**Kick-off memo: small six-axis robot arm**

Technical colleges, test labs and small machine shops ask us for an industrial robot arm that stands on a bench, loads machines and handles samples. We will sell it from the catalogue, about 400 a year.

What it has to do:
- Carry 3 kg, with the load's centre of gravity within 50 mm of the centre of the tool face.
- Reach 600 mm from the waist axis to the wrist centre.
- Turn at least 150° each way at the waist, and run every axis at 300°/s or more.
- Return to a taught point within ±0.05 mm.
- Hold its pose when power is cut, and know its joint positions at the next start without homing.

What it has to fit:
- Tool face to ISO 9409-1-31.5-4-M5.
- A mounting plate 240 mm wide and 350 mm deep, which must hold the base and its connectors (mating plugs not counted).
- At most 35 kg, so that two people can lift it into place.
- Our drive cabinet, which runs on single-phase 230 V and feeds up to 1200 W of motors. The arm must unplug from it at the base.
- Customers' grippers, which need four 4 mm air tubes and nine low-voltage wires, brought from the base to a point high on the arm. Nothing may hang outside the arm on the way.

It works indoors in the dry, protected to IP30, near students and operators. It will be assessed to ISO 10218-1, so its travel must be limited safely. Our technician must be able to renew worn parts at the customer's bench.

We are a machine builder with a small machine shop. The short travel of our mill limits long work, and two fitters build everything on benches. Plan for sub-assemblies that one fitter can build and test alone.

**Design reasoning**

**1. What the load asks of each joint**

The worst case is the arm stretched level with 3 kg held 50 mm ahead of the tool face. I estimate the links at 6.4 kg (upper arm), 3.7 (elbow), 2.4 (forearm) and 1.6 (wrist and flange), all to be weighed.

| Axis | Holding torque needed | Rated / peak |
|---|---|---|
| J2 shoulder | 9.81 × (6.4×0.16 + 3.7×0.29 + 2.4×0.46 + 1.6×0.56 + 3×0.67) = 60 N m | 67 / 157 |
| J3 elbow | 9.81 × (3.7×0.02 + 2.4×0.19 + 1.6×0.29 + 3×0.41) = 22 N m | 33 / 74 |
| J4 roll, wrist bent | about 4.4 N m | 12.6 / 34 |
| J5 pitch | 9.81 × (3×0.137 + 1.6×0.025) = 4.4 N m | 5.4 / 19 |
| J6 flange, load 50 mm aside | 9.81 × 3×0.05 = 1.5 N m | 3.5 / 8.3 |

J1 carries no weight about its axis. It swings about 4 kg m², so its 137 N m peak gives some 34 rad/s² before the rotor's own inertia.

**2. The shoulder stands ahead of the waist**

J2 lies 68 mm in front of J1. With a 265 mm upper arm and 271 mm from elbow to wrist, the reach is 604 mm. A shoulder straight over the waist would need links 68 mm longer in all. That adds about 6 N m at J2, nearly all its margin.

**3. Strain wave gears, with motors beside the joints**

A planetary gear with 3 arcminutes of play moves the wrist centre 0.5 mm at 604 mm, ten times the tolerance. I use sealed strain wave reducers, whose output bearings also carry the links.

A motor in line with J2's reducer would end 191 mm from the middle plane (77 + 114). Laid beside it and joined by a belt, everything stays under a cover at 110 mm. At J1 and J4 an in-line motor would also block the cable bore. J1 to J5 therefore have toothed belts. J6's small motor fits inside the wrist and needs none.

The motors are 400, 400, 150, 150, 50 and 50 W: 1200 W in all. Each has a spring-applied brake and a multiturn encoder, backed up by two cells in the base.

**4. Forks at J2, J3 and J5**

A link held on one side only would hang on the reducer's bearing and leave the cables no large opening. In a fork, the reducer sits in the right cheek and a hollow ring in a thin bearing supports the left. J2's ring has a 54 mm bore. Belts stay on the right and cables on the left.

The output screws carry torque by friction (coefficient 0.15):
- J2: 8 × 12.5 kN × 0.15 × 21 mm = 315 N m, against 157 peak.
- J3: 8 × 6.25 kN × 0.15 × 16 mm = 120 N m, against 74. A steel washer ring allows this preload. With the heads on aluminium it would be 84.
- J5: 6 × 2.5 kN × 0.15 × 11 mm = 25 N m, against 19. Settling like J6's (9 of 12.5) would leave 18, so J5 also needs a steel washer ring, not in the model yet: 33 new, 24 settled.

**5. A base built from the top down**

J1's reducer and motor hang from a deck that closes the base, so a fitter builds and tensions the drive on the bench. The motor's lower end stands 6 mm above the mounting surface, just over the bottom plate.

The floor bolts are M10 on a 175 mm square. On a 150 mm square their 20 mm spot faces would start 96 mm from the axis and cut into the drum, which has a radius of 99.8 mm.

**6. Cables inside the arm**

Outside loops would snag, so the harness crosses J1 to J4 on their axes. It twists by:
- J1: 170° on about 500 mm
- J2: 113° on about 330 mm
- J3: 133° on about 385 mm
- J4: 200° on about 235 mm, the hardest place

At J5 the two J6 cables run flat in a clock spring. Air and signal lines leave in a 24 mm deep recess in the elbow's rear cover. Motor cables end in small plugs, so the harness is made and tested on the bench and threaded in.

**7. Stops that give way before the castings**

J1's turret has a lug that meets a rubber-sleeved steel post at 170.7°. Peak torque puts 137 / 0.0725 = 1.9 kN on the post, 12 mm above the deck. Across its 25 × 8 mm section with rounded corners that is about 93 MPa, against 235 MPa yield. A harder crash bends the post, which lifts out through its own hatch.

J2 and J5 meet polyurethane buffers. At J3 a steel dog runs between two more. J4 and J6 have software limits only.

**8. Making**

- **Base, deck, turret, upper arm, elbow housing, forearm, wrist:** A356 sand castings, heat treated and milled. Except in the deck and the wrist, cores make closed rooms inside, which steel die-casting tools could not release, and 400 a year is little for such tools. Most outer walls lean 1° and machined faces carry 1.5 to 2 mm of stock. The upper arm's milled faces span 373 mm: whether it fits corner to corner on our mill must be checked against the travel.
- **Seven covers:** moulded ABS with 2.5 mm walls. One mould serves both upper arm covers, and another both forearm covers.
- **Tool flange and bearing rings:** turned C45. Hollow shafts and hollow pulleys: turned 6061.
- **Motor slides, hatches, brackets:** laser-cut steel, bent where needed.
- **Harness guide and coil cup:** sintered nylon, because their ducts would need complicated moulds.
- **Bought:** motors, reducers, belts, keyed pulleys, bearings, buffers, connectors, plugs, cells, J6's friction shim and screws.

**9. Assembly and service**

1. Build the J1 drive on its deck, lower it into the base, and bolt on the turret through the roof hatch.
2. Fit the harness guide, stop post and J2 buffers.
3. Set the upper arm in its fork. Push in the reducer from the right, screw its output from the left, and close that side with the bearing ring. Add the motor set with its belt.
4. Repeat for the elbow, then fit J4's drive and the forearm.
5. Mount the wrist, J6's drive, the friction shim and the tool flange.
6. Thread the harness from the base upward. Close each clamp with the joint before it at mid-range.
7. Fit the connector plate, test earth and brakes, set the zeros with 3 mm gauge pins, plug J1's gauge hole, and close the covers, which hide the J2 and J3 gauge holes.

The J2, J3 and J5 belts lie under the right-hand covers. The brakes hold only through these belts, so with one off, the links beyond it would fall. First the gripper comes off, the arm is driven to its zeros, with the upper arm upright and the forearm level, and the power is cut. Steel 3 mm gauge pins, put through the left cheeks under the left-hand covers, then lock J2 and J3. In this pose each holds 9.81 × (3.7×0.02 + 2.4×0.19 + 1.6×0.29) = 9.8 N m, not J2's 60. J3's pin, 45 mm from its axis, takes 9.8 / 0.045 = 0.22 kN, or 31 MPa in shear. The bare wrist needs 0.4 N m at J5 and is held by hand. The zeros are set again before the pins come out. If a dead motor keeps the arm from its zeros, a second person must hold the links beyond that joint while its belt comes off, and bring them to the zero until the pin is in. Once the load is off, J2 needs up to (60 − 20) / 0.265 = 150 N at the elbow, and J3 up to 9.8 / 0.271 = 36 N at the wrist, besides the reducer's drag. The J1 and J4 belts surround the harness, which must be drawn out first. J1's slide screws are reached from below, so for that belt the arm must also be unbolted and laid on its side. There it would swing about J1 once the belt is off, so it must be propped first.

**10. Check against the brief**

- 3 kg payload: holding torque is met on estimated masses. J2 uses 60 of 67 N m and J5 4.4 of 5.4. To be tested.
- Reach 600 mm: met, 604.
- Waist ±150°: met, ±170°.
- 300°/s: met. J2 is slowest at 336. J4 reaches its top speed only in short moves, as seal drag alone then takes about 128 W (0.27 N m × 476 rad/s).
- ±0.05 mm: to be tested.
- Tool face: met, four M5 on 31.5 mm, pilot 40, recess 20, pin 5.
- Mounting plate 240 × 350 mm: met, 216 × 311.
- 35 kg: the nearest arm of this class weighs 27 kg. My estimates, with base and turret, add up to nearly 30. To be weighed.
- Cabinet, 1200 W: met, with one main connector at the base.
- Pose and position without power: brakes and backed-up encoders are on all six axes. Brake holding is to be tested.
- Air and signal lines: met, four 4 mm tubes and nine wires, inside as far as the elbow.
- IP30: to be tested. J1's 3 mm gauge hole would admit a 2.5 mm probe, so a rubber plug closes it in service. The skirt's 2.5 mm key hole, as wide as the probe, still needs one.
- ISO 10218-1: missed until the stops are sized and J1 has a place for adjustable ones, then to be assessed. A full-speed runaway crushes buffers and bends the post. At 360°/s J1 brings about 79 J (½ × 4 × 6.28²), and its rotor and gear add to that, so before release each stop must be sized to halt its axis from full speed with 3 kg, and tested; a stiffer post would load the deck harder. J1 also lacks a place for the adjustable stops that the standard calls for, which must be added. Students and operators need a guard round the arm.
- Service at the bench: met, with the pins, the harness work and the unbolting noted above.
- Sub-assemblies for one fitter: partly met, by J1's drive, the harness and the connector panel. The J2 to J6 drives come together only in the arm, so testing them alone needs a bench rig.

Trade-offs and weak spots:
- The J4 cables are a wear part. They twist by 200 / 0.235 = 850° a metre, against 345° at most elsewhere. Before release they need a longer run, a smaller J4 range or cable rated for that twist, then a life test.
- J1, J4 and J6 rely on the reducer's bearing alone, so its tilting rating must be confirmed.
- On bare steel the tool flange's four M3 screws would hold about 12.5 N m when new and an estimated 9 once settled, against 8.3 peak. That is too close, so a 0.1 mm diamond-coated friction shim lies under the flange: at a coefficient of 0.3 instead of 0.15, 9 becomes 18 N m, to be tested on J6's output.
- Thick places in the larger castings may hold shrinkage voids, so the first ones should be cut open or X-rayed.
- The model's stops are not yet sized to halt each axis from full speed.

design.py (build123d, millimetres) builds the pieces and their assembly, and ends with product, the parts list, where each made piece names the folder of its shop programs. Its other words: bodies: what moves as one, the first standing still; joins: how the copies of a body hold; joints: a tree, each at 0 in the pose drawn; couples: gears, screws, belts and cables; cables: drawn only; order: each copy with the way it comes from, and how far; show: about six seconds of the product at work; stands: false if it is held, hung or bolted down; mounted: what a wall, door or bench holds; yearly: how many are made in a year; spec: the ratings, loads, sizes and flows of such a product; drives: what moves each axis; tools: tool points with their payload; unit: two parts of one bought reducer or screw. Part 1 of 5:

FILE: design.py
"""Six-axis industrial robot arm, 3 kg, 600 mm reach. Belts run on its right side (-y), cables on its left."""

import functools
import math
from types import SimpleNamespace as Sizes

from build123d import *


# ---------------------------------------------------------------- axes
J2 = (68, 365)  # shoulder: forward of J1, above the floor
UPPER_ARM = 265
J4_RISE = 25  # forearm above the elbow axis
FOREARM = 270
TOOL = 87  # wrist centre to the flange's face
WRIST_PITCH = 85
J3 = (J2[0], J2[1] + UPPER_ARM)
J5 = (J3[0] + FOREARM, J3[1] + J4_RISE)
J1_RANGE, J2_RANGE, J3_RANGE, J4_RANGE, J5_RANGE, J6_RANGE = (-170, 170), (-91, 134), (-214, 51), (-200, 200), (-135, 135), (-360, 360)  # about +y, forward and down count up
# J1, J2, J3 and J5 meet a buffer up to three degrees beyond their range, and their links have room for its stroke

# ---------------------------------------------------------------- shop sizes
DRAFT = 1  # degrees; the castings' walls lean by it
STOCK = 2  # on the machined faces of castings
FLOOR_STOCK, CORED = 1.5, 5  # on the floors of their pockets; a cored bore is so much smaller
RAW_GAP, PAD_IN = 2, 6  # the links run between milled pads: a fork's raw faces lie so much further back, and a pad is so much smaller than its cut
FLANGE_PLAY, WAY_IN = 0.6, 2  # round a reducer's flange, and before a seat
LEAD_IN = 0.5
EDGE_BREAK = 0.5  # the chamfer on the castings' milled edges that a hand meets
SLIP = 0.03  # comes off a pilot
TIGHT = 0.03  # comes off the seat of a bearing or a dowel
SHEET = 1.2
PITCH = {3: 0.5, 4: 0.7, 5: 0.8, 6: 1}
CLEAR = {3: 3.4, 4: 4.5, 5: 5.5, 6: 6.6}
HEAD = {3: 5.5, 4: 7, 5: 8.5, 6: 10}
KEY = {3: 2.5, 4: 3, 5: 4, 6: 5}
THREAD = {3: 7.5, 4: 9}  # usual depth of a blind thread
SUNK_HEAD = 6.72  # M3, ISO 10642
FLANGED_HEAD = 6.9  # M3, ISO 7380-2
CAPTIVE_WASHER = {3: Sizes(d=7, t=0.6, grams=1.1), 4: Sizes(d=9, t=0.8, grams=2.4)}  # ISO 10644, grams with the screw; they bridge the slots of the motor slides
FLOOR, SIDE, FRONT = Plane.XY, Plane.XZ, Plane.YZ  # offsets from SIDE count toward the belt side
CENTRE = [(0, 0)]


def circle_of(d, count, start=0, at=(0, 0)):
    return [polar(d / 2, start + 360 * k / count, at) for k in range(count)]


def polar(r, angle, at=(0, 0)):
    return at[0] + r * math.cos(math.radians(angle)), at[1] + r * math.sin(math.radians(angle))


def corners(u, v, at=(0, 0)):
    return [(at[0] + a * u, at[1] + b * v) for a in (-1, 1) for b in (-1, 1)]


def lean(height):
    return height * math.tan(math.radians(DRAFT))


# ---------------------------------------------------------------- bought drives
# Reducers: z = 0 is the flange's face on the output side. nose and back: the case before and behind the flange; end: the input shaft's end.
R1 = Sizes(name="strain wave reducer, sealed hollow unit 25, 80 to 1, 63 N m, bore 29", ratio=80, grams=(1520, 260, 300), od=110, flange=9, pcd=102, n=12, m=4, body=90, nose=8, back=27.5,
           out_d=76, out_z=12, out_pcd=57, out_n=12, out_m=4, shaft=35, bore=29, end=42.5, hub=42, hub_pcd=35.5)
R2 = Sizes(name="strain wave reducer, sealed unit 25 with input shaft, 100 to 1, 67 N m", ratio=100, grams=(1350, 570, 180), od=110, flange=9, pcd=102, n=12, m=4, body=90, nose=9, back=16,
           out_d=76, out_z=21, out_pcd=42, out_n=8, out_m=6, shaft=14, bore=0, end=51)
R3 = Sizes(name="strain wave reducer, sealed unit 20 with input shaft, 80 to 1, 34 N m", ratio=80, grams=(880, 390, 110), od=90, flange=8, pcd=84, n=12, m=3, body=74, nose=8, back=13,
           out_d=62, out_z=20, out_pcd=32, out_n=8, out_m=4, shaft=10, bore=0, end=41)
R4 = Sizes(name="strain wave reducer, sealed hollow unit 17, 50 to 1, 16 N m, bore 19", ratio=50, grams=(700, 150, 150), od=80, flange=7, pcd=74, n=12, m=3, body=64, nose=9, back=28.5,
           out_d=54, out_z=13, out_pcd=40, out_n=12, out_m=3, shaft=24, bore=19, end=41.5, hub=32, hub_pcd=25.5)
R5 = Sizes(name="strain wave reducer, flat sealed unit 14 with input shaft, 100 to 1, 5.4 N m", ratio=100, grams=(220, 150, 35), od=70, flange=4, pcd=64, n=8, m=3, body=54, nose=5.5, back=5.5,
           out_d=45, out_z=15.5, out_pcd=22, out_n=6, out_m=3, shaft=8, bore=0, end=20.5)
R6 = Sizes(name="strain wave reducer, sealed unit 11, 50 to 1, 3.5 N m, with Oldham hub for a 6 mm shaft", ratio=50, grams=(130, 30, 20), od=56, flange=4, pcd=49, n=4, m=3, body=42, nose=9, back=6,
           out_d=24, out_z=11.5, out_pcd=12.5, out_n=4, out_m=3, shaft=12, bore=0, end=11)
OUTPUT_DOWEL, J6_DOWEL = (3, 8), (2, 6)  # one in each output, between two screws, clocks the link
J2_WASHER, J3_WASHER = Sizes(on=R2, d=53.5, bore=28, t=3), Sizes(on=R3, d=39.5, bore=22, t=2)  # steel rings that spread the output screws' load over the castings
# Keyed push-in plugs with a latch and crimp contacts: section, length inside and outside the socket, and how far apart a motor's two stand. The small one passes the hollow shafts beside the other cables.
LARGE_PLUG, SMALL_PLUG = Sizes(size=(10, 8.5), inside=7, out=7, apart=15), Sizes(size=(8, 6), inside=5, out=5, apart=11)
SOCKET, LATCH = Sizes(sunk=2, room=2.2, play=0.1, key=1.5), Sizes(width=3, t=0.7, gap=0.6, barb=0.4)  # sunk: inside the frame; key: the one chamfered corner
# Servo motors: z = 0 is the flange's face, the shaft points to +z, the two sockets, so far from the rear end, to +y; at 0 they lie in the rear end, so far aside and toward this angle.
M400 = Sizes(name="AC servo motor 400 W 200 V, 1.27 N m, 6000 rpm, 60 frame, with 24 V brake and 23-bit absolute encoder", grams=(1150, 350), frame=60, length=114, flange=7, pilot=50, pcd=70, m=5, n=4, shaft=14, reach=30, sockets=18, plug=LARGE_PLUG)
M150 = Sizes(name="AC servo motor 150 W 200 V, 0.48 N m, 6000 rpm, 40 frame, with 24 V brake and 23-bit absolute encoder, sockets in the rear end", grams=(620, 160), frame=40, length=104, flange=6, pilot=30, pcd=46, m=4, n=2, shaft=8, reach=25, sockets=0, aside=(11, 90), plug=LARGE_PLUG)
M4 = Sizes(**vars(M150) | dict(name=M150.name.replace("rear end", "side"), sockets=36))  # J4's
M50 = Sizes(name="AC servo motor 50 W 200 V, 0.16 N m, 6000 rpm, 40 frame, with 24 V brake and 23-bit absolute encoder", grams=(430, 90), frame=40, length=82, flange=6, pilot=30, pcd=46, m=4, n=2, shaft=8, reach=20, sockets=0, aside=(11, 0), plug=SMALL_PLUG)
M6 = Sizes(name="AC servo motor 50 W 200 V, 0.16 N m, 6000 rpm, round 38, with flat 24 V brake and 23-bit absolute encoder", grams=(320, 70), frame=38, length=72, cap=31, cap_length=8, pilot=20, pcd=29, m=3, n=4, shaft=6, reach=13, flat=2.5, sockets=21, plug=SMALL_PLUG)
SHAFT_KEY = {8: (3, 1.2), 10: (3, 1.2), 14: (5, 2)}  # DIN 6885: width, height over the shaft
KEY_START, M400_KEY = 0.35, 16  # a motor's key begins at this share of its shaft; the 400 W motor's is a 5 x 5 x 16, which ends below the J1 reducer's case
# HTD belts: land inside and back outside the pitch line, groove width and depth, radius of the pulley's tips, pulley flange. Only the motors' pulleys have flanges.
HTD3 = Sizes(pitch=3, land=0.381, back=0.8, groove=2.2, depth=1.2, tip=0.3, flange=1, rim=1.5)
HTD5 = Sizes(pitch=5, land=0.572, back=1.17, groove=3.3, depth=2.2, tip=0.6, flange=1.2, rim=2)
B1 = Sizes(form=HTD5, width=15, teeth=51, motor=26, driven=32)
B2 = Sizes(form=HTD5, width=15, teeth=72, motor=26, driven=26)
B3 = Sizes(form=HTD3, width=9, teeth=130, motor=32, driven=40)
B4 = Sizes(form=HTD3, width=6, teeth=71, motor=32, driven=42)
B5 = Sizes(form=HTD3, width=6, teeth=100, motor=32, driven=24)


def pitch_radius(form, teeth):
    return teeth * form.pitch / (2 * math.pi)


def centres(belt):
    """The distance between the pulleys at which the belt is taut."""
    r1, r2, c = pitch_radius(belt.form, belt.motor), pitch_radius(belt.form, belt.driven), belt.teeth * belt.form.pitch / 3
    for _ in range(8):
        a = math.asin((r1 - r2) / c)
        c = (belt.teeth * belt.form.pitch - r1 * (math.pi + 2 * a) - r2 * (math.pi - 2 * a)) / (2 * math.cos(a))
    return c


# ---------------------------------------------------------------- slides, rings and clamps
TRAVEL = 1.5  # of a slide, each way
# Slides: v points to the reducer. half: the motor's square; wing: half width, from and to of the band with the slots; ear: for two jack screws; diagonal: of the motor's screws.
S1 = Sizes(motor=M400, t=6, half=31, corner=10, wing=(43, -8, 22), ear=(59, 12), slots=corners(37.5, 7, (0, 7)), slot=4.5, m=4, diagonal=45)
S2 = Sizes(motor=M400, t=5, half=31, corner=10, wing=S1.wing, ear=None, slots=S1.slots, slot=4.5, m=4, diagonal=45)
S3 = Sizes(motor=M50, t=4, half=22, corner=5, wing=(31, -16, 16), ear=None, slots=corners(26, 9), slot=3.4, m=3, diagonal=45)
S4 = Sizes(motor=M4, t=5, half=21, corner=5, wing=(29.5, -16, 16), ear=None, slots=corners(25, 9), slot=3.6, m=3, diagonal=135)
BLOCK = Sizes(length=20, depth=8, height=8, holes=13, m=3, jack=3, jack_length=16, gap=4)  # jack: the screw's height over the seat; gap: to the slide
# Hollow bearing rings: z = 0 is the shoulder for the bearing. foot: down to the seat in the link; clip: the circlip, DIN 471: thickness, lugs, back, plier holes, width of a lug, gap, grams.
G2 = Sizes(d=80, od=100, b=10, grams=(80, 70), shoulder=86, foot=4.5, web=6, bore=54, room=70, pcd=62, n=6, m=4, groove=(76.5, 2.65), clip=(2.5, 8.6, 7.4, 3, 6, 9.3, 28.2), tail=5.3)  # the outer rings float in their H7 seats
G3 = Sizes(d=60, od=78, b=10, grams=(55, 48), shoulder=65, foot=5, web=5, bore=40, room=53.5, pcd=47, n=6, m=3, groove=(57, 2.15), clip=(2, 7.4, 5.8, 2.5, 5, 6.3, 13.3), tail=4.5)
G5 = Sizes(d=50, od=65, b=7, grams=(28, 24), shoulder=54, foot=4.5, web=4, bore=29, room=43, pcd=36, n=4, m=3, groove=(47, 2.15), clip=(2, 6.9, 5.1, 2.5, 5, 6.3, 9.8), tail=4.5)
J1_SHAFT = Sizes(on=R1, flange=66, t=2.5, d=27.5, bore=25, length=79)  # hollow shafts that line the reducers' bores
J4_SHAFT = Sizes(on=R4, flange=47, t=2.5, d=17.5, bore=15, length=76)
# Sleeves lead the harness over the rings' screws and edges. Slit into fingers, they snap in behind the bore, and are pulled out by the brim.
SLEEVE, BARB = Sizes(wall=1.5, mouth=3, brim=1.5, slits=8, slit=3, finger=14), Sizes(high=0.4, length=1.5, recess=(0.6, 1.5))
PULLEY_OVER, HUB_THREAD = 1.5, 5.6  # a hollow pulley beside its belt; threads in a hollow input shaft
# Saddle clamps; grip: width, height and level of the hole in the foam liner, which the cables squeeze by about a third.
CLAMP = Sizes(width=14, inside=32, height=32, foot=12, holes=48, radius=1.2, m=3, grip=(17, 17, 16))
BRAIDED_GRIP = (19.5, 19.5, CLAMP.grip[2])  # in the base, where a sleeve lies round the cables
SMALL_CLAMP = Sizes(width=10, inside=16, height=12.5, foot=11, holes=31, radius=1.2, m=3, grip=(9.5, 5.5, 6.25))
LINER_T, LINER_SLIT, LINER_OVER = 10, 1, 0.3
P_CLIP, WAIST_CLIP, ELBOW_CLIP = Sizes(width=12, wall=2.5, tab=1.6, end=5, m=4), 19, 17  # rubber-lined clips, DIN 3016, and their bores; end: the tab round its screw
CLIP_POST, CLIP_NUT = Sizes(d=7.1, length=10), Sizes(d=7.9, t=2, shank=(5.4, 0.9))  # the self-clinching standoff and nut, M4, that take their screws
BRAID = 0.5  # the wall of the harness's wrap-around sleeves
# J6's two cables cross J5 as flat cables in a clock spring. They wind off the wall of a cup on the forearm onto a drum on the cable sleeve, which a pin makes turn with the wrist.
# 310 long, they lie in 2.2 turns packed against the cup and in 3.2 packed on the drum; J5's range takes 2.4 to 3.1, and no radius is under 8 thicknesses.
FLAT_T, COIL = (1, 1.4), Sizes(low=53.2, high=62.6, start=235, turns=2.5, packed=1.5)  # power and encoder; the coil's edges, and its turns as drawn
DRUM = Sizes(r=11.5, bore=10, top=62, slot=6, lead=18, pin=(2, 18), pin_r=19.5, pin_top=52.4, play=0.2)  # lead: degrees from the coil's end to the slot
CUP = Sizes(r=25.3, wall=1.2, foot=(10, 52), foot_x=-40, foot_t=3, screws=[(-40, 7), (-40, 21)])
COIL_SOCKET = Sizes(size=(23, 10), length=9, mouth=-43, level=56, play=0.2)  # the round cables plug in here, so that the coil is changed by itself
BUNG = Sizes(d=G5.bore + 0.6, slit=0.6, past=5, top=32.5)  # foam in the wrist's bore, whose slits grip the two flat cables
ZERO = Sizes(pin=3, depth=8)  # a gauge pin goes through one reamed hole into another (J5: two notches) when an axis stands at its zero

# ---------------------------------------------------------------- covers
TURRET_CHAMFER, ARM_CHAMFER, FORE_CHAMFER = 6, 7, 3
COVER_WALL, COVER_BAND, COVER_DRAFT = 2.5, 8, 3  # band: the flange round the raised part
COVER_ROUND = (2.5, 1)  # outside and inside
COVER_ROOT = COVER_WALL / 2  # the hollow corner where a wall stands on a flange or floor; the corner behind it is a wall rounder
COVER_HOLE = 3.8  # for M3, with room for the moulding's scatter and its growth when warm
RIM, SCREW_INSET, COVER_THREAD = 7.5, 3.6, 7  # the casting's rim under that flange, and its screws from the edge

# ---------------------------------------------------------------- base
FOOT, FOOT_T, FOOT_R, PAD, PAD_H = 216, 14, 16, 44, 3
FOOT_HOLES, FOOT_HOLE, FOOT_SPOT, SPOT_FACE = corners(87.5, 87.5), 11, 20, 12  # for M10
FOOT_DOWELS, FOOT_DOWEL = [(98, -72), (-72, 98)], 6  # H7
SCALLOP = Sizes(d=48, depth=2.5, low=FOOT_T + FLOOR_STOCK, top=40)  # in the box's sides, for the key on the rear floor bolts; its top is flat
DRUM_R, DRUM_TOP, BASE_WALL = 99.8, 166, 5
BOX_REAR, BOX_FACE, BOX_WALL, BOX_HALF, BOX_TOP = -172, -168, 8, 76, 163  # rear: as cast, and machined
BOX_ROOM, BASE_CLAMP = BOX_HALF - BASE_WALL - 1.5, (-84, 70)  # half its inner width, and the harness clamp on that wall
MOUTH_R, MOUTH_FLANGE, MOUTH_NOTCH = 77.5, 12, (92, 34)  # the opening under the deck, with a notch for the motor
WINDOW, WINDOW_Z = (116, 114), 88  # in the rear wall
PANEL, PANEL_T = (142, 140), 4
GASKET_T, SPACER = 3, (8, 2)  # four spacers leave the foam two thirds of its thickness
PANEL_SCREWS = corners(64, 63, (0, WINDOW_Z))
BOTTOM_HOLE, BOTTOM_D, BOTTOM_SCREWS, BOTTOM_THREAD = 180, 204, circle_of(194, 6, 30), 6.5
BOTTOM_SEAT, BOTTOM_PLAY = PAD_H + FLOOR_STOCK, 1.5  # milled, so that the screws' heads stay off the floor
DECK_D, DECK_T = 182, 10
DECK_STEP = Sizes(r=MOUTH_R - 3, aside=0.5, round=9.5)  # its underside is milled outside this radius and so far beside the post's boss, which leaves 3 to the base's cored mouth
DECK_TOP = DRUM_TOP + DECK_T
DECK_SCREWS = [polar(84, way * a) for a in (30, 90, 140) for way in (1, -1)]
DECK_DOWELS, DECK_DOWEL = [polar(84, 60), polar(84, -60)], (5, 18)
UNDER_MOUTH = DRUM_TOP - MOUTH_FLANGE - 4  # the deck's screw and dowel holes end here
J1_MOTOR, J1_BELT, J1_SLIDE = (-centres(B1), 0), 138, 126  # heights of the belt's middle and the slide's seat
J1_SLIDE_SCREWS = [(J1_MOTOR[0] + v, u) for u, v in S1.slots]
J1_JACK = Sizes(y=53, length=20, lug=7)  # two screws through the slide's ears, turned through the rear window, push on lugs of the deck
J1_LUG = J1_MOTOR[0] + S1.wing[2] + BLOCK.gap
# J1's stop: a lug in the skirt meets a sleeved post in the deck. The post is soft steel: it bears four times the peak torque, bends in a crash, and is then changed
J1_POST = Sizes(r=72.5, size=(25, 8), corner=3, seat=22, top=DECK_TOP + 16, play=0.2, boss=(8, 24), screw=(4, 6))
J1_STOP, J1_SLEEVE = Sizes(at=J1_RANGE[1] + 0.7, r=64, low=DECK_TOP + 8, cutter=10), Sizes(wall=3.5, height=8, tight=0.2)  # two rubber rings, one on the other
J1_ZERO, MID_DECK = FRONT.rotated((0, 0, 120)), [(0, DECK_TOP - DECK_T / 2)]  # the zero hole goes through the skirt into the deck's edge
ZERO_PLUG = Sizes(head=(6, 1), reach=4, tight=0.1)  # closes it in service, and ends within the skirt's wall
J1_FACE = DECK_TOP + R1.flange + R1.out_z
R1.hub_face = DECK_TOP + R1.flange - R1.end - J1_BELT  # the input shaft's end, from the belt's middle

# ---------------------------------------------------------------- turret
SKIRT_R, SKIRT_Z, SKIRT_TOP, SKIRT_WALL, SKIRT_CEILING = 99, DRUM_TOP + 1, 200, 5, 194
CONE_R, CONE_TOP, ARCH_BLEND = 58, 225, 8  # the cone meets the hollow front in an arch
CONE_POCKET = Sizes(wall=8, r=90, round=3)  # four, cored into the cone from below, so that it freezes with the walls that feed it
BARREL_R, HEEL, HEEL_R, BACK_R, THROAT_R = 58, (19, 270), 52, 300, 150  # the teardrop: two circles, the arc behind and the hollow arc in front
TURRET_GAP, TURRET_BODY, TURRET_FACE, TURRET_COVER = 42, 76, 78.5, 31.5  # half widths, and the cover's height
TURRET_FACED, HUB_FACED = 128, 132  # so far round J2 the cheeks' inner faces and the sides of the arm's hub are milled
TURRET_REAR, TURRET_ROOF, ROOF_EDGE, LIP = -48, 298, 53, (77.5, 273.5)
TURRET_ROOM = (-42.5, 52, 204, 293.5, 63, -70)  # x from, to, z from, to, and out to each side
# With J1 at its zero the stop post stands under a hatch in the cone. It is looked at there after a crash, and lifts out once a key through the skirt has eased its screw
STOP_HATCH = Sizes(hole=(37, 32), plate=(42, 60), corner=12, floor=202, play=1.5, key=2.5)
STOP_HATCH_SCREWS = corners(0, 23.5, (-J1_POST.r, 0))[:2]
J1_WEB = 6  # under the output screws
J1_HOLE = 44
J1_NOSE_ROOM = R1.body + 8  # the ceiling is faced over the reducer's fixed nose
HATCH, HATCH_PLATE, HATCH_SCREWS = 68, (90, 80), [(39.5, 24), (39.5, -24)]  # the two rear buffers hold its other end
J2_SEAT, J2_SLIDE, J2_BELT = 52, 69, 90  # from the middle plane
J2_MOTOR_X = 18
J2_MOTOR = (J2_MOTOR_X, J2[1] - math.sqrt(centres(B2) ** 2 - (J2[0] - J2_MOTOR_X) ** 2))
J2_BLOCK = (8, J2_MOTOR[1] + S2.half + BLOCK.gap + BLOCK.depth / 2)
# A nylon guide takes the harness out of J1's shaft by a bell mouth, over the screw heads and under the hot J2 motor, and carries the turret's clamp
GUIDE = Sizes(x=(-17, 29), rear=-16, floor=211.5, roof=228, wall=1.5, ring=49, bell=10, back=46.5, face=53, corner=8, top=288, tab=3, screws=[(18, 302), (34, 302)])
J2_CLAMP, INSERT = (11, 256), (4, 5)  # on the guide; a heat-set insert M3
BUFFER, BUFFER_POCKET = Sizes(d=25, h=8, m=6, stud=8), (28, 4)  # two on the lip and two on the roof stop the upper arm
LIP_SEAT, LIP_SLOPE, LIP_BUFFERS = (64, 281), 49, [(0, 22), (0, -22)]  # the floor of the lip's pockets, and the angle of its normal
ROOF_BUFFERS, ROOF_BEAM = [(-30, 27.5), (-30, -27.5)], (-17, 284)  # the roof is thick under them: up to this x, down to this z
BLEND_RELIEF = Sizes(size=7, angle=J2_RANGE[0] - 4.5)  # a cast bevel on the cheeks' rear inner edges clears the arm's blends up to this angle, past the buffers' stroke
J2_ZERO = polar(53.7, -155)  # from J2, through the left cheek into the hub

# ---------------------------------------------------------------- upper arm, from J2
HUB_R, WAIST_HALF = 57, 40
WAIST = ((51.5, 92), (-56.5, 62))  # a point of its front and of its back
CHEEK_R, CHEEK_LOW = 51, 133
ARM_GAP, ARM_FACE, ARM_COVER = 52, 81.5, 26.5
ARM_FACED = 116  # so far round J3 the cheeks' inner faces are milled
CHEEK_BLEND = 14  # from the waist into the cheeks; inside, the harness passes it a wall's thickness rounder
ELBOW_SWEEP = 112
SCOOP_R, SCOOP_TIP, SCOOP_LEAN = 75, 105, 34
CHEEK_BEVEL = (11, 100)  # of the cheeks' inner edges: its size at this height, from where it runs out toward J3
FORE_SWEEP, FORE_FOLD = [(55, 100), (70.5, 111), (75.5, 119), (75.5, 175)], J3_RANGE[0] - 4.5  # the rolling forearm, radius and distance from J3, and the angle at which the back is hollowed for it
ARM_WALL, HUB_ROOM = 5, (48, 21, -29)  # the hub's room: radius, and from the middle plane to each side
ARM_WAY = CHEEK_R - RIM + 1.5  # radius of the opening between waist and cheek
J3_SEAT, J3_SLIDE, J3_SHELF, J3_BELT = 61, 76, 10.5, 92.5
J3_MOTOR = (0, UPPER_ARM - centres(B3))
J3_BLOCK = (0, J3_MOTOR[1] + S3.half + BLOCK.gap + BLOCK.depth / 2)
J3_CLAMP = (0, 61, 103)  # the clip in the mouth of the waist
BRACKET = Sizes(t=2, radius=2, z=(115, 139), leg=54, end=-36.5, seat=69, screws=[(-31.5, 121), (-31.5, 133)], pad=(21, 30))  # carries it, on a pad in the left cheek
# J3's stop: a steel dog, let into the right cheek and screwed down, runs in a groove of the elbow between two buffers
J3_STOP = Sizes(r=43.5, groove=14, depth=10, buffer=16, tight=0.3, at=270, over=0.7)  # at: where the dog stands; over: degrees beyond the range
DOG = Sizes(t=12, play=0.2, nose=(37.7, 49), tail=(46, 59), slot=66, screw=71, tab=(76, 5), boss=(28, 80, 70))  # radii from J3; boss: width, end, and face
J3_ZERO = (36, -27)  # from J3, through the left cheek into the elbow
ARM_COVER_SCREWS = [(0, UPPER_ARM + CHEEK_R - 3.5), (0, CHEEK_LOW - CHEEK_R + SCREW_INSET), *corners(CHEEK_R - SCREW_INSET, 42, (0, 192))]

# ---------------------------------------------------------------- elbow housing, from J3
ELBOW_HALF, ELBOW_LOW, ELBOW_TOP, ELBOW_R = 50, -55, 77, (22, 13)  # corner radii below and above
ELBOW_REAR, ELBOW_FRONT, ELBOW_WALL, ELBOW_ROUND = -53, 80, 5.5, 6
ELBOW_PAD, ELBOW_SIDE = 70, 50.5  # on each side round J3, and its milled face
ELBOW_COVER, ELBOW_CHAMFER = 32, 11  # the chamfer below is a quarter as large
WELL_WALL = 2  # round the cover's screw wells and its recess
ELBOW_SCREWS = [(way * y, z) for y, z in ((41, -34), (41, 68)) for way in (1, -1)]
J4_SEAT, J4_WALL, J4_SLIDE, J4_SHELF, J4_BELT = 68, 10, 28.5, 9, 34
J4_MOTOR = (0, J4_RISE - centres(B4))
J4_FACE = J4_SEAT + R4.flange + R4.out_z
R4.hub_face = J4_SEAT + R4.flange - R4.end - J4_BELT
J4_DRAW = 12  # the length of a screw from below, which draws the slide away from the reducer
J3_WEB, J3_RING_WEB = 5, 7  # under the output screws and under the ring
# A steel shield, on a rib under the roof, shuts the J4 belt and pulley off from the harness and carries its clip
SHIELD = Sizes(x=22.5, t=2, hole=20, half=24, z=(2, 61), screws=[(-14, 55.5), (14, 55.5)])
RIB, ELBOW_CLAMP = Sizes(y=(-28, 36), low=49, high=63, t=9), (6, 56)
J4_ZERO = Sizes(r=44, relief=6, floor=42.2)  # on the left, through the forearm's flange into the elbow; the pin goes in from a relief in the neck
USER_PORTS = [(-20, 34), (20, 34), (-20, 14), (20, 14), (0, 14)]  # four air unions and the signal socket
PORT_RECESS = Sizes(size=(64, 45), at=(0, 24.5), corner=8, floor=8)  # they lie so deep that angled plugs and tubes swing clear of the upper arm

# ---------------------------------------------------------------- forearm, from J5
NOSE_R, FORE_REAR, FORE_HALF, FORE_CROWN, FORE_CORNER = 39, -157, 44, 700, 5
FORK_GAP, FORE_FACE, FORE_COVER, FORK_ROOT = 37.5, 51, 17, -75
ROOT_HALF = 29  # beyond it the fork's root is chamfered
NECK_FROM, NECK_R, NECK_FLANGE = ELBOW_FRONT + 1.5 - FOREARM, (47, 42), 8
FORE_WALL, ROOT_WALL, J4_WEB, J4_HOLE, J4_PILOT, J4_ROOM = 5, 6, 7, 30, 3, R4.body + 4
ROOT_HOLE, ROOT_PLATE, ROOT_PLATE_T, ROOT_SCREWS = 50, (62, 56), 3, corners(24, 22)
J5_BUFFER, FORK_FACED = Sizes(d=30, h=15, m=6, stud=8), 2 * NOSE_R + 4  # the buffer stands on that plate; the fork's inner faces are milled where the wrist turns
J5_SEAT, J5_BELT = 43.5, 59
J5_MOTOR = (-centres(B5), 0)
J5_BLOCK = (J5_MOTOR[0] + S3.half + BLOCK.gap + BLOCK.depth / 2, 0)
J5_CLAMP = (-68, -12)
J5_ZERO = (0, 1 - NOSE_R)  # the notches under the left cheek and in the wrist's left disc

# ---------------------------------------------------------------- wrist, from J5, the tool toward -z
DISC_R, WRIST_HALF, SPOOL_R, SPOOL_HALF = 38, 36, 31, 16
WRIST_NECK_D, WRIST_NECK, ADAPTER_END = 56, 42, 61
J5_WEB, J6_WEB, J6_SPIGOT, J6_THREAD = 4.5, 4, (42, 3), 8.5
J6_MOTOR = ADAPTER_END - R6.back - J6_WEB
J6_FACE = ADAPTER_END + R6.flange + R6.out_z
J6_RING, J6_GLAND = (42, 1), (43.5, 1.4)  # O-ring, bore and cord, and its recess
J6_LOCK, J6_LOCKS = ADAPTER_END - R6.back / 2, range(30, 360, 60)  # set screws round the reducer's spigot
# Two set screws fasten the wave generator's hub on the motor's shaft, the first on its flat; the hub's Oldham coupling takes up the pilots' offset.
J6_HUB = Sizes(at=57, angles=(180, 300), screw=3, way=3.2, plug=6)  # a key reaches them through the adapter and the reducer's spigot, and countersunk screws plug the holes
J6_ROOM = ((39, 15), (32, 23))  # diameter, and how far behind the axis
J6_ZERO = Sizes(adapter=50, flange=78, depth=4)  # two radial holes at the back, so far from J5, for a gauge with two pins
FLANGE = Sizes(d=42, pilot=40, pilot_h=5, recess=20, recess_h=6, pcd=31.5, m=5, pin=5, pin_h=7, socket=2, edge=0.3)  # ISO 9409-1-31.5-4-M5
FLANGE_BORE, FLANGE_WELL = 4.5, Sizes(d=6, floor=TOOL - FLANGE.recess_h - R6.out_m)  # counterbores sink the output screws' heads in the recess's floor
J6_SHIM = Sizes(on=R6, d=23, bore=FLANGE_BORE, t=0.1, dowel=2.4)  # diamond-coated, it doubles the friction under the flange


# ---------------------------------------------------------------- connector plate, from its middle
PLUG = Sizes(at=(36, 0), cut=(35, 82), holes=(16, 51.5), flange=(44, 114), t=5, hood=(43, 93), height=29, insert=14, modules=(25.5, 8.5, -8.5, -25.5))  # heavy-duty connector, size 16B; its last module is screened
PANEL_PORTS = [(-4, 44 - 22 * k) for k in range(5)]  # four air unions and the signal socket
PORT = Sizes(d=12, hole=12.2, flats=14, head=4, out=15, inside=13, nut=3.5)  # M12 x 1
BOARD = Sizes(at=(-36, 18), size=(38, 70), t=1.6, holes=corners(15, 31), hole=3.2, lift=10, plug=5)
BOARD_OUTPUTS = [(u, v) for v in (21, 12, 3) for u in (-8, 8)]
BOARD_INPUT, BOARD_CELLS = (0, -8), [(-5, -28), (5, -28)]
CELL = Sizes(d=17, length=50, apart=17.4, start=9)
TRAY = Sizes(at=(-36, -51), width=36, length=62, flange=32, holes=corners(10, 0)[::2], hole_z=25, radius=1.2, tie=(36, 3.6, 1))
EARTH = (10, -50)

# ---------------------------------------------------------------- earth points, M4, kept free of paint
DECK_EARTH, TURRET_EARTH, ARM_EARTH, ELBOW_EARTH, FORE_EARTH = (0, -64), (4, 322), (30, 150), (30, 55), (-53, 24)
LUG, LOCK_WASHER, EARTH_D = Sizes(t=0.8, length=13), (7, 4.1, 1.2), 2.5


# ================================================================ outlines
def blend_centre(a, b, radius):
    """The centre of the arc that touches the circles a and b, (x, y, r); a negative radius is hollow."""
    p, q = Vector(*a[:2]), Vector(*b[:2])
    span, da, db = (q - p).length, abs(radius - a[2]), abs(radius - b[2])
    along = (da**2 - db**2 + span**2) / (2 * span)
    way = (q - p) / span
    return p + way * along + Vector(-way.Y, way.X) * math.copysign(math.sqrt(da**2 - along**2), radius)


def wrapped(circles, radii):
    """The face round some circles, counter-clockwise, joined by tangent arcs of these radii (0: straight)."""
    links = []
    for a, b, radius in zip(circles, circles[1:] + circles[:1], radii):
        p, q = Vector(*a[:2]), Vector(*b[:2])
        if radius:
            c = blend_centre(a, b, radius)
            start, middle, end = (c + (v - c).normalized() * abs(radius) for v in (p, (p + q) / 2, q))
            links.append(Edge.make_three_point_arc(start, middle, end))
        else:
            out = (q - p).normalized().rotate(Axis.Z, -math.degrees(math.acos((a[2] - b[2]) / (q - p).length)))
            links.append(Edge.make_line(p + out * a[2], q + out * b[2]))
    edges = []
    for before, after in zip(links, links[1:] + links[:1]):
        edges += [before, Edge.make_tangent_arc(before @ 1, before % 1, after @ 0)]
    return Face(Wire(edges))


def teardrop(inset=0.0):
    return wrapped([(*J2, BARREL_R - inset), (*HEEL, HEEL_R - inset)], [BACK_R - inset, -THROAT_R - inset])


def oblong(inset=0.0):
    return wrapped([(0, UPPER_ARM, CHEEK_R - inset), (0, CHEEK_LOW, CHEEK_R - inset)], [0, 0])


def bullet(inset=0.0):
    x, z = FORE_REAR + inset + FORE_CORNER, FORE_HALF - inset - FORE_CORNER
    return wrapped([(0, 0, NOSE_R - inset), (x, z, FORE_CORNER), (x, -z, FORE_CORNER)], [FORE_CROWN, 0, FORE_CROWN])


def elbow_section(inset=0.0, chamfer=0.0):
    below, above = (r - inset for r in ELBOW_R)
    low = (ELBOW_HALF - inset - below, ELBOW_LOW + inset + chamfer / 4 + below, below)
    high = (ELBOW_HALF - inset - above, ELBOW_TOP - inset - chamfer - above, above)
    return wrapped([low, high, (-high[0], *high[1:]), (-low[0], *low[1:])], [0, 0, 0, 0])


THROAT = tuple(blend_centre((*HEEL, HEEL_R), (*J2, BARREL_R), -THROAT_R))[:2]
BACK = tuple(blend_centre((*J2, BARREL_R), (*HEEL, HEEL_R), BACK_R))[:2]
CROWN = tuple(blend_centre((0, 0, NOSE_R), (FORE_REAR + FORE_CORNER, FORE_HALF - FORE_CORNER, FORE_CORNER), FORE_CROWN))[:2]
FORE_COVER_SCREWS = [(x, way * (CROWN[1] + math.sqrt((FORE_CROWN - SCREW_INSET) ** 2 - (x - CROWN[0]) ** 2))) for x in (FORE_REAR + 6, -88, -26) for way in (1, -1)]
TURRET_COVER_SCREWS = [polar(HEEL_R - SCREW_INSET, a, HEEL) for a in (215, 280)] + [polar(BACK_R - SCREW_INSET, a, BACK) for a in (149, 159)] + [polar(THROAT_R + SCREW_INSET, a, THROAT) for a in (149, 163)]


def turret_profile(grow=0.0):
    """The teardrop on its pedestal."""
    with BuildSketch() as profile:
        with Locations((TURRET_REAR - grow, SKIRT_CEILING + 2 - grow)):
            Rectangle(150, TURRET_ROOF - SKIRT_CEILING - 2 + 2 * grow, align=Align.MIN)
        with Locations(THROAT):
            Circle(THROAT_R - grow, mode=Mode.SUBTRACT)
        add(teardrop(-grow))
        fillet([v for v in profile.vertices() if abs(v.Y - TURRET_ROOF - grow) < 0.01 and v.X < 0], 5)
    return profile.face()


def arm_profile(grow=0.0):
    """Hub, waist and cheeks, seen from the side."""
    hub, cheek = HUB_R + grow, CHEEK_R + grow + lean(ARM_FACE - WAIST_HALF)
    with BuildSketch() as profile:
        with BuildLine():
            ThreePointArc(polar(hub, 180), (0, -hub), polar(hub, 5))
            for way, angle, (x, z) in zip((1, -1), (5, 180), WAIST):
                ThreePointArc(polar(hub, angle), (x + way * grow, z), (way * cheek, CHEEK_LOW))
                Line((way * cheek, CHEEK_LOW), (way * cheek, UPPER_ARM))
            ThreePointArc((cheek, UPPER_ARM), (0, UPPER_ARM + cheek), (-cheek, UPPER_ARM))
        make_face()
    return profile.face()


def turret_cheek(inset=0.0):
    """The outline at a cheek's inner face."""
    return teardrop(inset - lean(TURRET_FACE - TURRET_GAP))


def arm_cheek(inset=0.0):
    return oblong(inset - lean(ARM_FACE - ARM_GAP))


def arm_side(inset=0.0):
    """The outline at the sides of hub and waist."""
    return arm_profile(-inset)


def round_face(at, d):
    return Pos(*at) * Face(Wire.make_circle(d / 2))


def below_cheeks():
    """Where the arm's sides are flat: up to the cheeks' blends."""
    return (round_face((0, 0), 2 * CHEEK_LOW) - round_face((0, CHEEK_LOW), 2 * (CHEEK_R + CHEEK_BLEND + EDGE_BREAK))).face()


def plate_outline(size, radius, at=(0, 0)):
    with BuildSketch() as outline:
        with Locations(at):
            RectangleRounded(*size, radius)
    return outline.face()


def slide_outline(slide, grow=0.0, travel=0.0):
    half, low, high = slide.wing
    with BuildSketch() as outline:
        RectangleRounded(2 * (slide.half + grow), 2 * (slide.half + grow + travel), slide.corner + grow)
        with Locations((0, (low + high) / 2)):
            RectangleRounded(2 * (half + grow), high - low + 2 * (grow + travel), 5 + grow)
        if slide.ear:
            with Locations((0, high - slide.ear[1] / 2)):
                RectangleRounded(2 * slide.ear[0], slide.ear[1], 2)
    return outline.face()


# ================================================================ features, used inside BuildPart
def at(plane, point=(0, 0), offset=0.0, way=1, turn=0.0):
    """A place on a plane, with z along its normal, or against it."""
    return Plane(plane.from_local_coords((*point, offset)), plane.x_dir, plane.z_dir * way).location * Rot(0, 0, turn)


def prism(plane, face, start, end, mode=Mode.ADD, taper=0):
    extrude(plane.offset(start).location * face, amount=abs(end - start), dir=plane.z_dir * math.copysign(1, end - start), taper=taper, mode=mode)


def rods(plane, points, d, start, end, mode=Mode.ADD):
    add([Solid.make_cylinder(d / 2, abs(end - start), Plane(plane.from_local_coords((*p, min(start, end))), plane.x_dir, plane.z_dir)) for p in points], mode=mode)


def holes(plane, points, d, start, end):
    rods(plane, points, d, start, end, Mode.SUBTRACT)


def sink(plane, points, d, mouth, way, size):
    """A 45 degree lead-in or countersink at a hole's mouth; way: where the hole goes."""
    add([Solid.make_cone(d / 2 + size, d / 2, size, Plane(plane.from_local_coords((*p, mouth)), plane.x_dir, plane.z_dir * way)) for p in points], mode=Mode.SUBTRACT)


def seat(plane, at, d, start, end):
    """A bored seat with its lead-in."""
    holes(plane, [at], d, start, end)
    sink(plane, [at], d, start, math.copysign(1, end - start), LEAD_IN)


def tapped(plane, points, m, start, end):
    """Blind threads, drilled three pitches deeper."""
    holes(plane, points, m, start, end)
    holes(plane, points, m - PITCH[m], start, end + math.copysign(3 * PITCH[m], end - start))


def slot(a, b, width):
    return wrapped([(*a, width / 2), (*b, width / 2)], [0, 0])


def notch(plane, a, b, width, start, end):
    """The cut of an end mill from a to b."""
    prism(plane, slot(a, b, width), start, end, Mode.SUBTRACT)


def polygon(points):
    return Face(Wire.make_polygon(points))


def ruled(plane, outline, rows, mode=Mode.ADD):
    """A solid through an outline at several (inset, height)."""
    add(Solid.make_loft([(plane.offset(height).location * outline(inset)).outer_wire() for inset, height in rows], ruled=True), mode=mode)


def edge_break(plane, outline, level, way, within):
    """What a chamfer takes off a milled face's outline, where this runs within another face. way: 1 if it looks along the plane's normal."""
    with BuildPart() as rim:
        prism(plane, outline(-2 * EDGE_BREAK), level, level - way * 2 * EDGE_BREAK)
        ruled(plane, outline, [(EDGE_BREAK, level), (-EDGE_BREAK, level - way * 2 * EDGE_BREAK)], Mode.SUBTRACT)
        prism(plane, within, level - STOCK, level + STOCK, Mode.INTERSECT)
    return rim.part


def turned(profile):
    """A body of revolution about z through (radius, z)."""
    return Solid.revolve(Face(Wire.make_polygon([(r, 0, z) for r, z in profile])), 360, Axis.Z)


def blend_ring(r, level, radius, inner):
    """A hollow blend about z between the floor at level and a post of radius r, filled in to the radius inner."""
    foot, top, centre = (r + radius, level), (r, level + radius), (r + radius, level + radius)
    outline = [Edge.make_three_point_arc(foot, polar(radius, 225, centre), top), *Wire.make_polygon([top, (inner, top[1]), (inner, level), foot], close=False).edges()]
    return Solid.revolve(SIDE.location * Face(Wire(outline)), 360, Axis.Z)


# ================================================================ the skin of the links, as cast
@functools.cache
def base_skin():
    with BuildPart() as base:
        prism(FLOOR, plate_outline((FOOT, FOOT), FOOT_R), FOOT_T, PAD_H, taper=DRAFT)
        with BuildSketch() as pads:
            RectangleRounded(FOOT - 2 * lean(FOOT_T - PAD_H), FOOT - 2 * lean(FOOT_T - PAD_H), FOOT_R - lean(FOOT_T - PAD_H))
            Rectangle(FOOT - 2 * PAD, 2 * FOOT, mode=Mode.SUBTRACT)
            Rectangle(2 * FOOT, FOOT - 2 * PAD, mode=Mode.SUBTRACT)
            Circle(BOTTOM_D / 2 + 2, mode=Mode.SUBTRACT)
        base.pending_faces.clear()
        for pad in pads.faces():
            prism(FLOOR, pad, PAD_H, -STOCK, taper=DRAFT)
        with BuildPart(mode=Mode.PRIVATE) as box:
            prism(FLOOR, plate_outline((-BOX_REAR, 2 * BOX_HALF), 4, (BOX_REAR / 2, 0)), FOOT_T, BOX_TOP, taper=DRAFT)
            fillet(box.faces().sort_by(Axis.Z)[-1].edges(), 1.2)
        add(box.part)
        add(turned([(0, FOOT_T), (DRUM_R + 3, FOOT_T), (DRUM_R + 0.8, FOOT_T + 1), (DRUM_R, FOOT_T + 3), (DRUM_R - lean(DRUM_TOP - FOOT_T), DRUM_TOP + STOCK), (0, DRUM_TOP + STOCK)]))
    return base.part


@functools.cache
def turret_skin():
    with BuildPart() as turret:
        for way in (1, -1):
            prism(SIDE, turret_profile(lean(TURRET_FACE)), 0, way * TURRET_BODY, taper=DRAFT)
            prism(SIDE, teardrop(-lean(TURRET_FACE - TURRET_BODY)), way * TURRET_BODY, way * (TURRET_FACE + STOCK), taper=DRAFT)
        add(turned([(0, SKIRT_Z - STOCK), (SKIRT_R, SKIRT_Z - STOCK), (SKIRT_R, SKIRT_TOP), (CONE_R, CONE_TOP), (0, CONE_TOP)]))
        fillet([e for e in turret.edges().filter_by(GeomType.BSPLINE) if e.center().X > CONE_R and SKIRT_TOP < e.center().Z < CONE_TOP and abs(e.center().Y) < CONE_R], ARCH_BLEND)
    return turret.part


def turret_slot(beyond=40):
    """The room between the turret's cheeks, over its roof."""
    top, front = J2[1] + BARREL_R + beyond, J2[0] + BARREL_R + beyond
    return Face(Wire.make_polygon([(TURRET_REAR - beyond, TURRET_ROOF), (ROOF_EDGE, TURRET_ROOF), LIP, (front, LIP[1]), (front, top), (TURRET_REAR - beyond, top)]))


@functools.cache
def arm_skin():
    with BuildPart() as arm:
        for way in (1, -1):
            prism(SIDE, arm_profile(lean(WAIST_HALF)), 0, way * (WAIST_HALF + CHEEK_BLEND), taper=DRAFT)
        with BuildPart(mode=Mode.PRIVATE) as width:
            rods(SIDE, CENTRE, 4 * UPPER_ARM, -WAIST_HALF, WAIST_HALF)
            for way in (1, -1):
                add(at(SIDE, (0, CHEEK_LOW), way=way) * blend_ring(CHEEK_R, WAIST_HALF, CHEEK_BLEND, 0))
                add(at(SIDE, offset=way * WAIST_HALF, way=way) * Solid.make_cone((HUB_FACED - PAD_IN) / 2, (HUB_FACED - PAD_IN) / 2 - STOCK, STOCK))
        add(width.part, mode=Mode.INTERSECT)
        for way in (1, -1):
            prism(SIDE, oblong(-lean(ARM_FACE)), 0, way * (ARM_FACE + STOCK), taper=DRAFT)
    return arm.part


def fork_gap(outline, half, axis, faced):
    """The room between two cheeks as cast, with their pads round the axis."""
    with BuildPart() as gap:
        prism(SIDE, outline, -half - RAW_GAP, half + RAW_GAP)
        for way in (1, -1):
            holes(SIDE, [axis], faced - PAD_IN, way * (half - STOCK), way * (half + RAW_GAP))
    return gap.part


def arm_fork():
    """The room in which the elbow swings, and the scoops that clear the folded forearm and its covers at any roll."""
    bevel, low = CHEEK_BEVEL
    with BuildPart() as between:
        add(fork_gap(Face.make_rect(4 * CHEEK_R, 4 * UPPER_ARM), ARM_GAP, (0, UPPER_ARM), ARM_FACED))
        for way in (1, -1):
            flare = [(way * (CHEEK_R - bevel + out), side * (ARM_GAP + out), low) for out, side in ((0, -1), (30, -1), (30, 1), (0, 1))]
            add(Solid.extrude(polygon(flare), (way * bevel, 0, UPPER_ARM - low)))
    with BuildPart() as fork:
        for way in (1, -1):
            up = Vector(-way * math.sin(math.radians(SCOOP_LEAN)), 0, math.cos(math.radians(SCOOP_LEAN)))
            start = Vector(way * CHEEK_R, 0, SCOOP_TIP) + Vector(way * up.Z, 0, -way * up.X) * SCOOP_R - up * 10
            add(Solid.make_cylinder(SCOOP_R, 150, Plane(start, (0, 1, 0), up)))
        add(Pos(0, 0, UPPER_ARM) * Rot(0, FORE_FOLD, 0) * Pos(0, 0, J4_RISE) * FRONT.location * turned([(0, FORE_SWEEP[0][1]), *FORE_SWEEP, (0, FORE_SWEEP[-1][1])]))
        add(between.part, mode=Mode.INTERSECT)
        add(fork_gap(Pos(0, UPPER_ARM) * Face(Wire.make_circle(ELBOW_SWEEP)), ARM_GAP, (0, UPPER_ARM), ARM_FACED))
    return fork.part


@functools.cache
def elbow_skin():
    with BuildPart() as elbow:
        for end in (ELBOW_REAR - STOCK, ELBOW_FRONT + STOCK):
            prism(FRONT, elbow_section(), 0, end, taper=DRAFT)
        fillet(elbow.faces().sort_by(Axis.X)[-1].edges(), ELBOW_ROUND)
        with BuildPart(mode=Mode.PRIVATE) as pads:
            for way in (1, -1):
                prism(FRONT, Face.make_rect(2 * (ELBOW_SIDE + STOCK) + lean(ELBOW_PAD), 2 * ELBOW_PAD), 0, way * ELBOW_PAD, taper=DRAFT)
            rods(SIDE, CENTRE, ELBOW_PAD, -ARM_FACE, ARM_FACE, Mode.INTERSECT)
        add(pads.part)
    return elbow.part

@functools.cache
def forearm_skin():
    with BuildPart() as forearm:
        for way in (1, -1):
            ruled(SIDE, bullet, [(-lean(FORE_FACE), 0), (lean(STOCK), way * (FORE_FACE + STOCK))])
        neck = turned([(0, NECK_FROM - STOCK), (NECK_R[0], NECK_FROM - STOCK), (NECK_R[0], NECK_FROM + NECK_FLANGE), (NECK_R[1], FORE_REAR - 6), (NECK_R[1], FORE_REAR + 3), (0, FORE_REAR + 3)])
        add(FRONT.location * neck)
    return forearm.part


def fork_slot(beyond=40):
    """The room between the forearm's cheeks, seen from the side."""
    half = [(FORK_ROOT, ROOT_HALF), (FORK_ROOT - beyond, ROOT_HALF + beyond), (NOSE_R + beyond, ROOT_HALF + beyond)]
    return polygon(half + [(x, -z) for x, z in half[::-1]])


@functools.cache
def wrist_skin():
    half = [(SPOOL_R, SPOOL_HALF - 1), (DISC_R - 1, SPOOL_HALF), (DISC_R, SPOOL_HALF + 1), (DISC_R, WRIST_HALF + STOCK), (0, WRIST_HALF + STOCK)]
    with BuildPart() as wrist:
        add(SIDE.location * turned([(r, -y) for r, y in half[::-1]] + half))
        add(turned([(0, 0), (WRIST_NECK_D / 2, 0), (WRIST_NECK_D / 2, -WRIST_NECK - STOCK), (0, -WRIST_NECK - STOCK)]))
    return wrist.part


# ================================================================ moulded covers: z = 0 lies on the casting
def level_edges(solid):
    return [edge for edge in solid.edges() if edge.bounding_box().size.Z < 0.01 and edge.center().Z > 1]


def edges_at(solid, level, face):
    """The solid's edges at this level that lie within the face."""
    return [edge for edge in solid.edges() if all(abs((edge @ t).Z - level) < 0.01 for t in (0, 0.5, 1)) and face.is_inside(edge @ 0.5 - Vector(0, 0, level))]


def cover_dome(outline, height, chamfer, wall=0.0):
    """A side cover's raised part, or with wall, the room in it."""
    foot, slope = COVER_BAND + wall, math.tan(math.radians(COVER_DRAFT))
    knee = height - chamfer - wall * math.tan(math.pi / 8)
    with BuildPart() as dome:
        ruled(FLOOR, outline, [(foot, 0), (foot + slope * knee, knee), (foot + slope * knee + height - wall - knee, height - wall)])
        fillet(level_edges(dome.part), COVER_ROUND[bool(wall)])
    return dome.part


def cover_outside(outline, height, chamfer):
    with BuildPart() as outside:
        ruled(FLOOR, outline, [(0, 0), (lean(COVER_WALL), COVER_WALL)])
        add(cover_dome(outline, height, chamfer))
        fillet(edges_at(outside.part, COVER_WALL, outline(COVER_BAND / 2)), COVER_ROOT)
    return outside.part


def side_cover(outline, height, chamfer, screws):
    with BuildPart() as cover:
        add(cover_outside(outline, height, chamfer))
        add(cover_dome(outline, height, chamfer, COVER_WALL), mode=Mode.SUBTRACT)
        fillet(edges_at(cover.part, 0, outline(COVER_BAND / 2)), COVER_ROOT + COVER_WALL)
        holes(FLOOR, screws, COVER_HOLE, 0, COVER_WALL)
    return cover.part


def make_right_turret_cover():
    return side_cover(teardrop, TURRET_COVER, TURRET_CHAMFER, TURRET_COVER_SCREWS)


def make_left_turret_cover():
    with BuildPart() as cover:
        add(mirror(make_right_turret_cover(), Plane.XZ, mode=Mode.PRIVATE))
    return cover.part


def make_upper_arm_cover():
    return side_cover(oblong, ARM_COVER, ARM_CHAMFER, ARM_COVER_SCREWS)


def make_forearm_cover():
    return side_cover(bullet, FORE_COVER, FORE_CHAMFER, FORE_COVER_SCREWS)


def elbow_cover_body(wall=0.0):
    """The elbow cover's outside, or with wall, the room in it."""
    edge, knee = lean(-ELBOW_REAR) + wall, ELBOW_COVER - ELBOW_CHAMFER - wall * math.tan(math.pi / 8)
    rows = [(edge, 0, 0), (edge + 2 * lean(knee), 0, knee), (edge + 2 * lean(ELBOW_COVER - wall), ELBOW_COVER - wall - knee, ELBOW_COVER - wall)]
    body = Solid.make_loft([(Pos(0, 0, z) * elbow_section(inset, chamfer)).outer_wire() for inset, chamfer, z in rows], ruled=True)
    return body.fillet(COVER_ROUND[bool(wall)], level_edges(body))


def elbow_cover_wells(wall=0.0):
    """The wells for its screws and the recess for the user's ports, or with wall, their bosses."""
    foot, r = COVER_WALL * (not wall), FLANGED_HEAD / 2 + 0.5 + wall
    floor = PORT_RECESS.floor - COVER_WALL * bool(wall)
    recess = plate_outline([v + 2 * wall for v in PORT_RECESS.size], PORT_RECESS.corner + wall, PORT_RECESS.at)
    return [Solid.make_cone(r, r + lean(ELBOW_COVER), ELBOW_COVER, Plane((*p, foot))) for p in ELBOW_SCREWS] + [Solid.extrude_taper(Pos(0, 0, floor) * recess, (0, 0, ELBOW_COVER), -2 * DRAFT)]


def elbow_cover_skin(wall=0.0):
    """The outside with its wells and rounded recess, or with wall, the room between their bosses."""
    recess = plate_outline([v + 4 * COVER_WALL for v in PORT_RECESS.size], PORT_RECESS.corner, PORT_RECESS.at)
    with BuildPart() as skin:
        add(elbow_cover_body(wall))
        add(elbow_cover_wells(WELL_WALL * bool(wall)), mode=Mode.SUBTRACT)
        fillet(edges_at(skin.part, PORT_RECESS.floor - wall, recess), COVER_ROOT + wall)
        fillet(edges_at(skin.part, ELBOW_COVER - wall, recess), COVER_ROOT + COVER_WALL - wall)
    return skin.part


def make_elbow_cover():
    with BuildPart() as cover:
        add(elbow_cover_skin())
        add(elbow_cover_skin(COVER_WALL), mode=Mode.SUBTRACT)
        holes(FLOOR, ELBOW_SCREWS, COVER_HOLE, 0, COVER_WALL)
        holes(FLOOR, [(-y, z) for y, z in USER_PORTS], PORT.hole, PORT_RECESS.floor - COVER_WALL, PORT_RECESS.floor)
    return cover.part


# ================================================================ castings
# They are heat treated to T6 before they are milled; the steps name only the alloy
def across(at, distance, angle=0):
    return circle_of(distance, 2, angle, at)


def output_dowel(r, way=1):
    """Where a reducer's dowel stands; way: -1 seen from behind its output."""
    return polar(r.out_pcd / 2 + 1.25 * (r is R6), way * 180 / r.out_n)


def flange_screws(r, at=(0, 0)):
    return circle_of(r.pcd, r.n, 180 / r.n * (r in (R3, R6)), at)


def slide_seat(slide, motor, block, angle=0):
    """The machined floor under a slide and its tension block."""
    with BuildSketch() as floor:
        with Locations(Location(motor, angle)):
            add(slide_outline(slide, 1, TRAVEL))
        with Locations(Location(block, angle)):
            RectangleRounded(BLOCK.length + 5, 2 * BLOCK.jack_length + 2, 6)
    return floor.face()


def motor_window(motor, at, angle=0):
    return Location(at, angle) * plate_outline((motor.frame + 3, motor.frame + 3 + 2 * TRAVEL), 6)


def base_mouth():
    with BuildSketch() as mouth:
        Rectangle(MOUTH_NOTCH[0] + 5, 2 * MOUTH_NOTCH[1], align=(Align.MAX, Align.CENTER))
        Circle(MOUTH_NOTCH[0], mode=Mode.INTERSECT)
        Circle(MOUTH_R)
    return mouth.face()


@functools.cache
def base_casting():
    inner, under = DRUM_R - BASE_WALL, DRUM_TOP - MOUTH_FLANGE
    with BuildPart() as base:
        add(base_skin())
        add(turned([(0, PAD_H), (BOTTOM_HOLE / 2, PAD_H), (BOTTOM_HOLE / 2, FOOT_T - 2), (inner, FOOT_T + 3), (inner - lean(under - FOOT_T), under - 4), (inner - 7, under), (0, under)]), mode=Mode.SUBTRACT)
        prism(FLOOR, base_mouth(), under - 6, DRUM_TOP + STOCK, Mode.SUBTRACT)
        length = -BOX_FACE - BOX_WALL - 40
        prism(FRONT, plate_outline((2 * BOX_ROOM, BOX_TOP - FOOT_T - 2 * BASE_WALL - 4), 8, (0, (BOX_TOP + FOOT_T) / 2 - 2)), BOX_FACE + BOX_WALL, BOX_FACE + BOX_WALL + length, Mode.SUBTRACT)
        prism(FRONT, plate_outline(WINDOW, 8, (0, WINDOW_Z)), BOX_REAR - 1, BOX_FACE + BOX_WALL, Mode.SUBTRACT)
    return base.part


BASE_CLAMP_SCREWS = across(BASE_CLAMP, CLAMP.holes, 90)


SCALLOPS = [(FOOT_HOLES[0][0], way * (BOX_HALF - SCALLOP.depth + SCALLOP.d / 2)) for way in (1, -1)]


def box_side(z):
    return BOX_HALF - lean(z - FOOT_T)


def make_base():
    with BuildPart() as base:
        add(base_casting())
        for plane, start, end in ((FLOOR, 0, -STOCK), (FLOOR, DRUM_TOP, DRUM_TOP + STOCK), (FRONT, BOX_FACE, BOX_REAR - 1)):  # pads, top and rear face
            holes(plane, CENTRE, 3 * FOOT, start, end)
        pads, top, rear = base.faces().group_by(Axis.Z)[0], base.faces().sort_by(Axis.Z)[-1], base.faces().sort_by(Axis.X)[0]
        chamfer([*pads.edges(), *top.outer_wire().edges(), *rear.outer_wire().edges()], EDGE_BREAK)
        holes(FLOOR, FOOT_HOLES, FOOT_HOLE, 0, FOOT_T)
        holes(FLOOR, FOOT_HOLES, FOOT_SPOT, SPOT_FACE, FOOT_T + 3)
        sink(FLOOR, FOOT_HOLES, FOOT_HOLE, SPOT_FACE, -1, EDGE_BREAK)
        holes(FLOOR, FOOT_DOWELS, FOOT_DOWEL, 0, FOOT_T)
        sink(FLOOR, FOOT_DOWELS, FOOT_DOWEL, FOOT_T, -1, EDGE_BREAK)
        holes(FLOOR, SCALLOPS, SCALLOP.d, SCALLOP.low, SCALLOP.top)
        chamfer([e for e in base.edges().filter_by(Axis.X) if abs(e.center().Z - SCALLOP.top) < 0.01], EDGE_BREAK)
        holes(FLOOR, CENTRE, BOTTOM_D + BOTTOM_PLAY, PAD_H, BOTTOM_SEAT)
        tapped(FLOOR, BOTTOM_SCREWS, 3, BOTTOM_SEAT, BOTTOM_SEAT + BOTTOM_THREAD)
        tapped(FLOOR, DECK_SCREWS, 6, DRUM_TOP, UNDER_MOUTH)
        holes(FLOOR, DECK_DOWELS, DECK_DOWEL[0] - TIGHT, DRUM_TOP, UNDER_MOUTH)
        tapped(FRONT, PANEL_SCREWS, 4, BOX_FACE, BOX_FACE + BOX_WALL + 2)
        holes(SIDE, BASE_CLAMP_SCREWS, CLEAR[CLAMP.m], -BOX_ROOM, -BOX_HALF)
        for x, z in BASE_CLAMP_SCREWS:
            sink(SIDE, [(x, z)], CLEAR[CLAMP.m], -box_side(z) - 0.1, 1, (SUNK_HEAD - CLEAR[CLAMP.m]) / 2 + 0.1)
    return base.part


def deck_post(way, grow=0.0):
    rear, front = sorted(p for p in J1_SLIDE_SCREWS if p[1] > 0)
    round_the = [rear, front, (J1_LUG + 3, J1_JACK.y - 6), (J1_LUG + 3, J1_JACK.y + 3)]
    return wrapped([(x, way * y, 5.5 + grow) for x, y in round_the[::way]], [0, 0, 0, 0])


def post_outline(grow=0.0, at=(-J1_POST.r, 0)):
    return plate_outline([v + 2 * grow for v in J1_POST.size], J1_POST.corner + grow, at)


def j1_slide_seat(way):
    return plate_outline((50, 62), 8, (J1_LUG - 25, way * J1_JACK.y))


POST_BOSS = across((-J1_POST.r, 0), J1_POST.boss[0], 180)
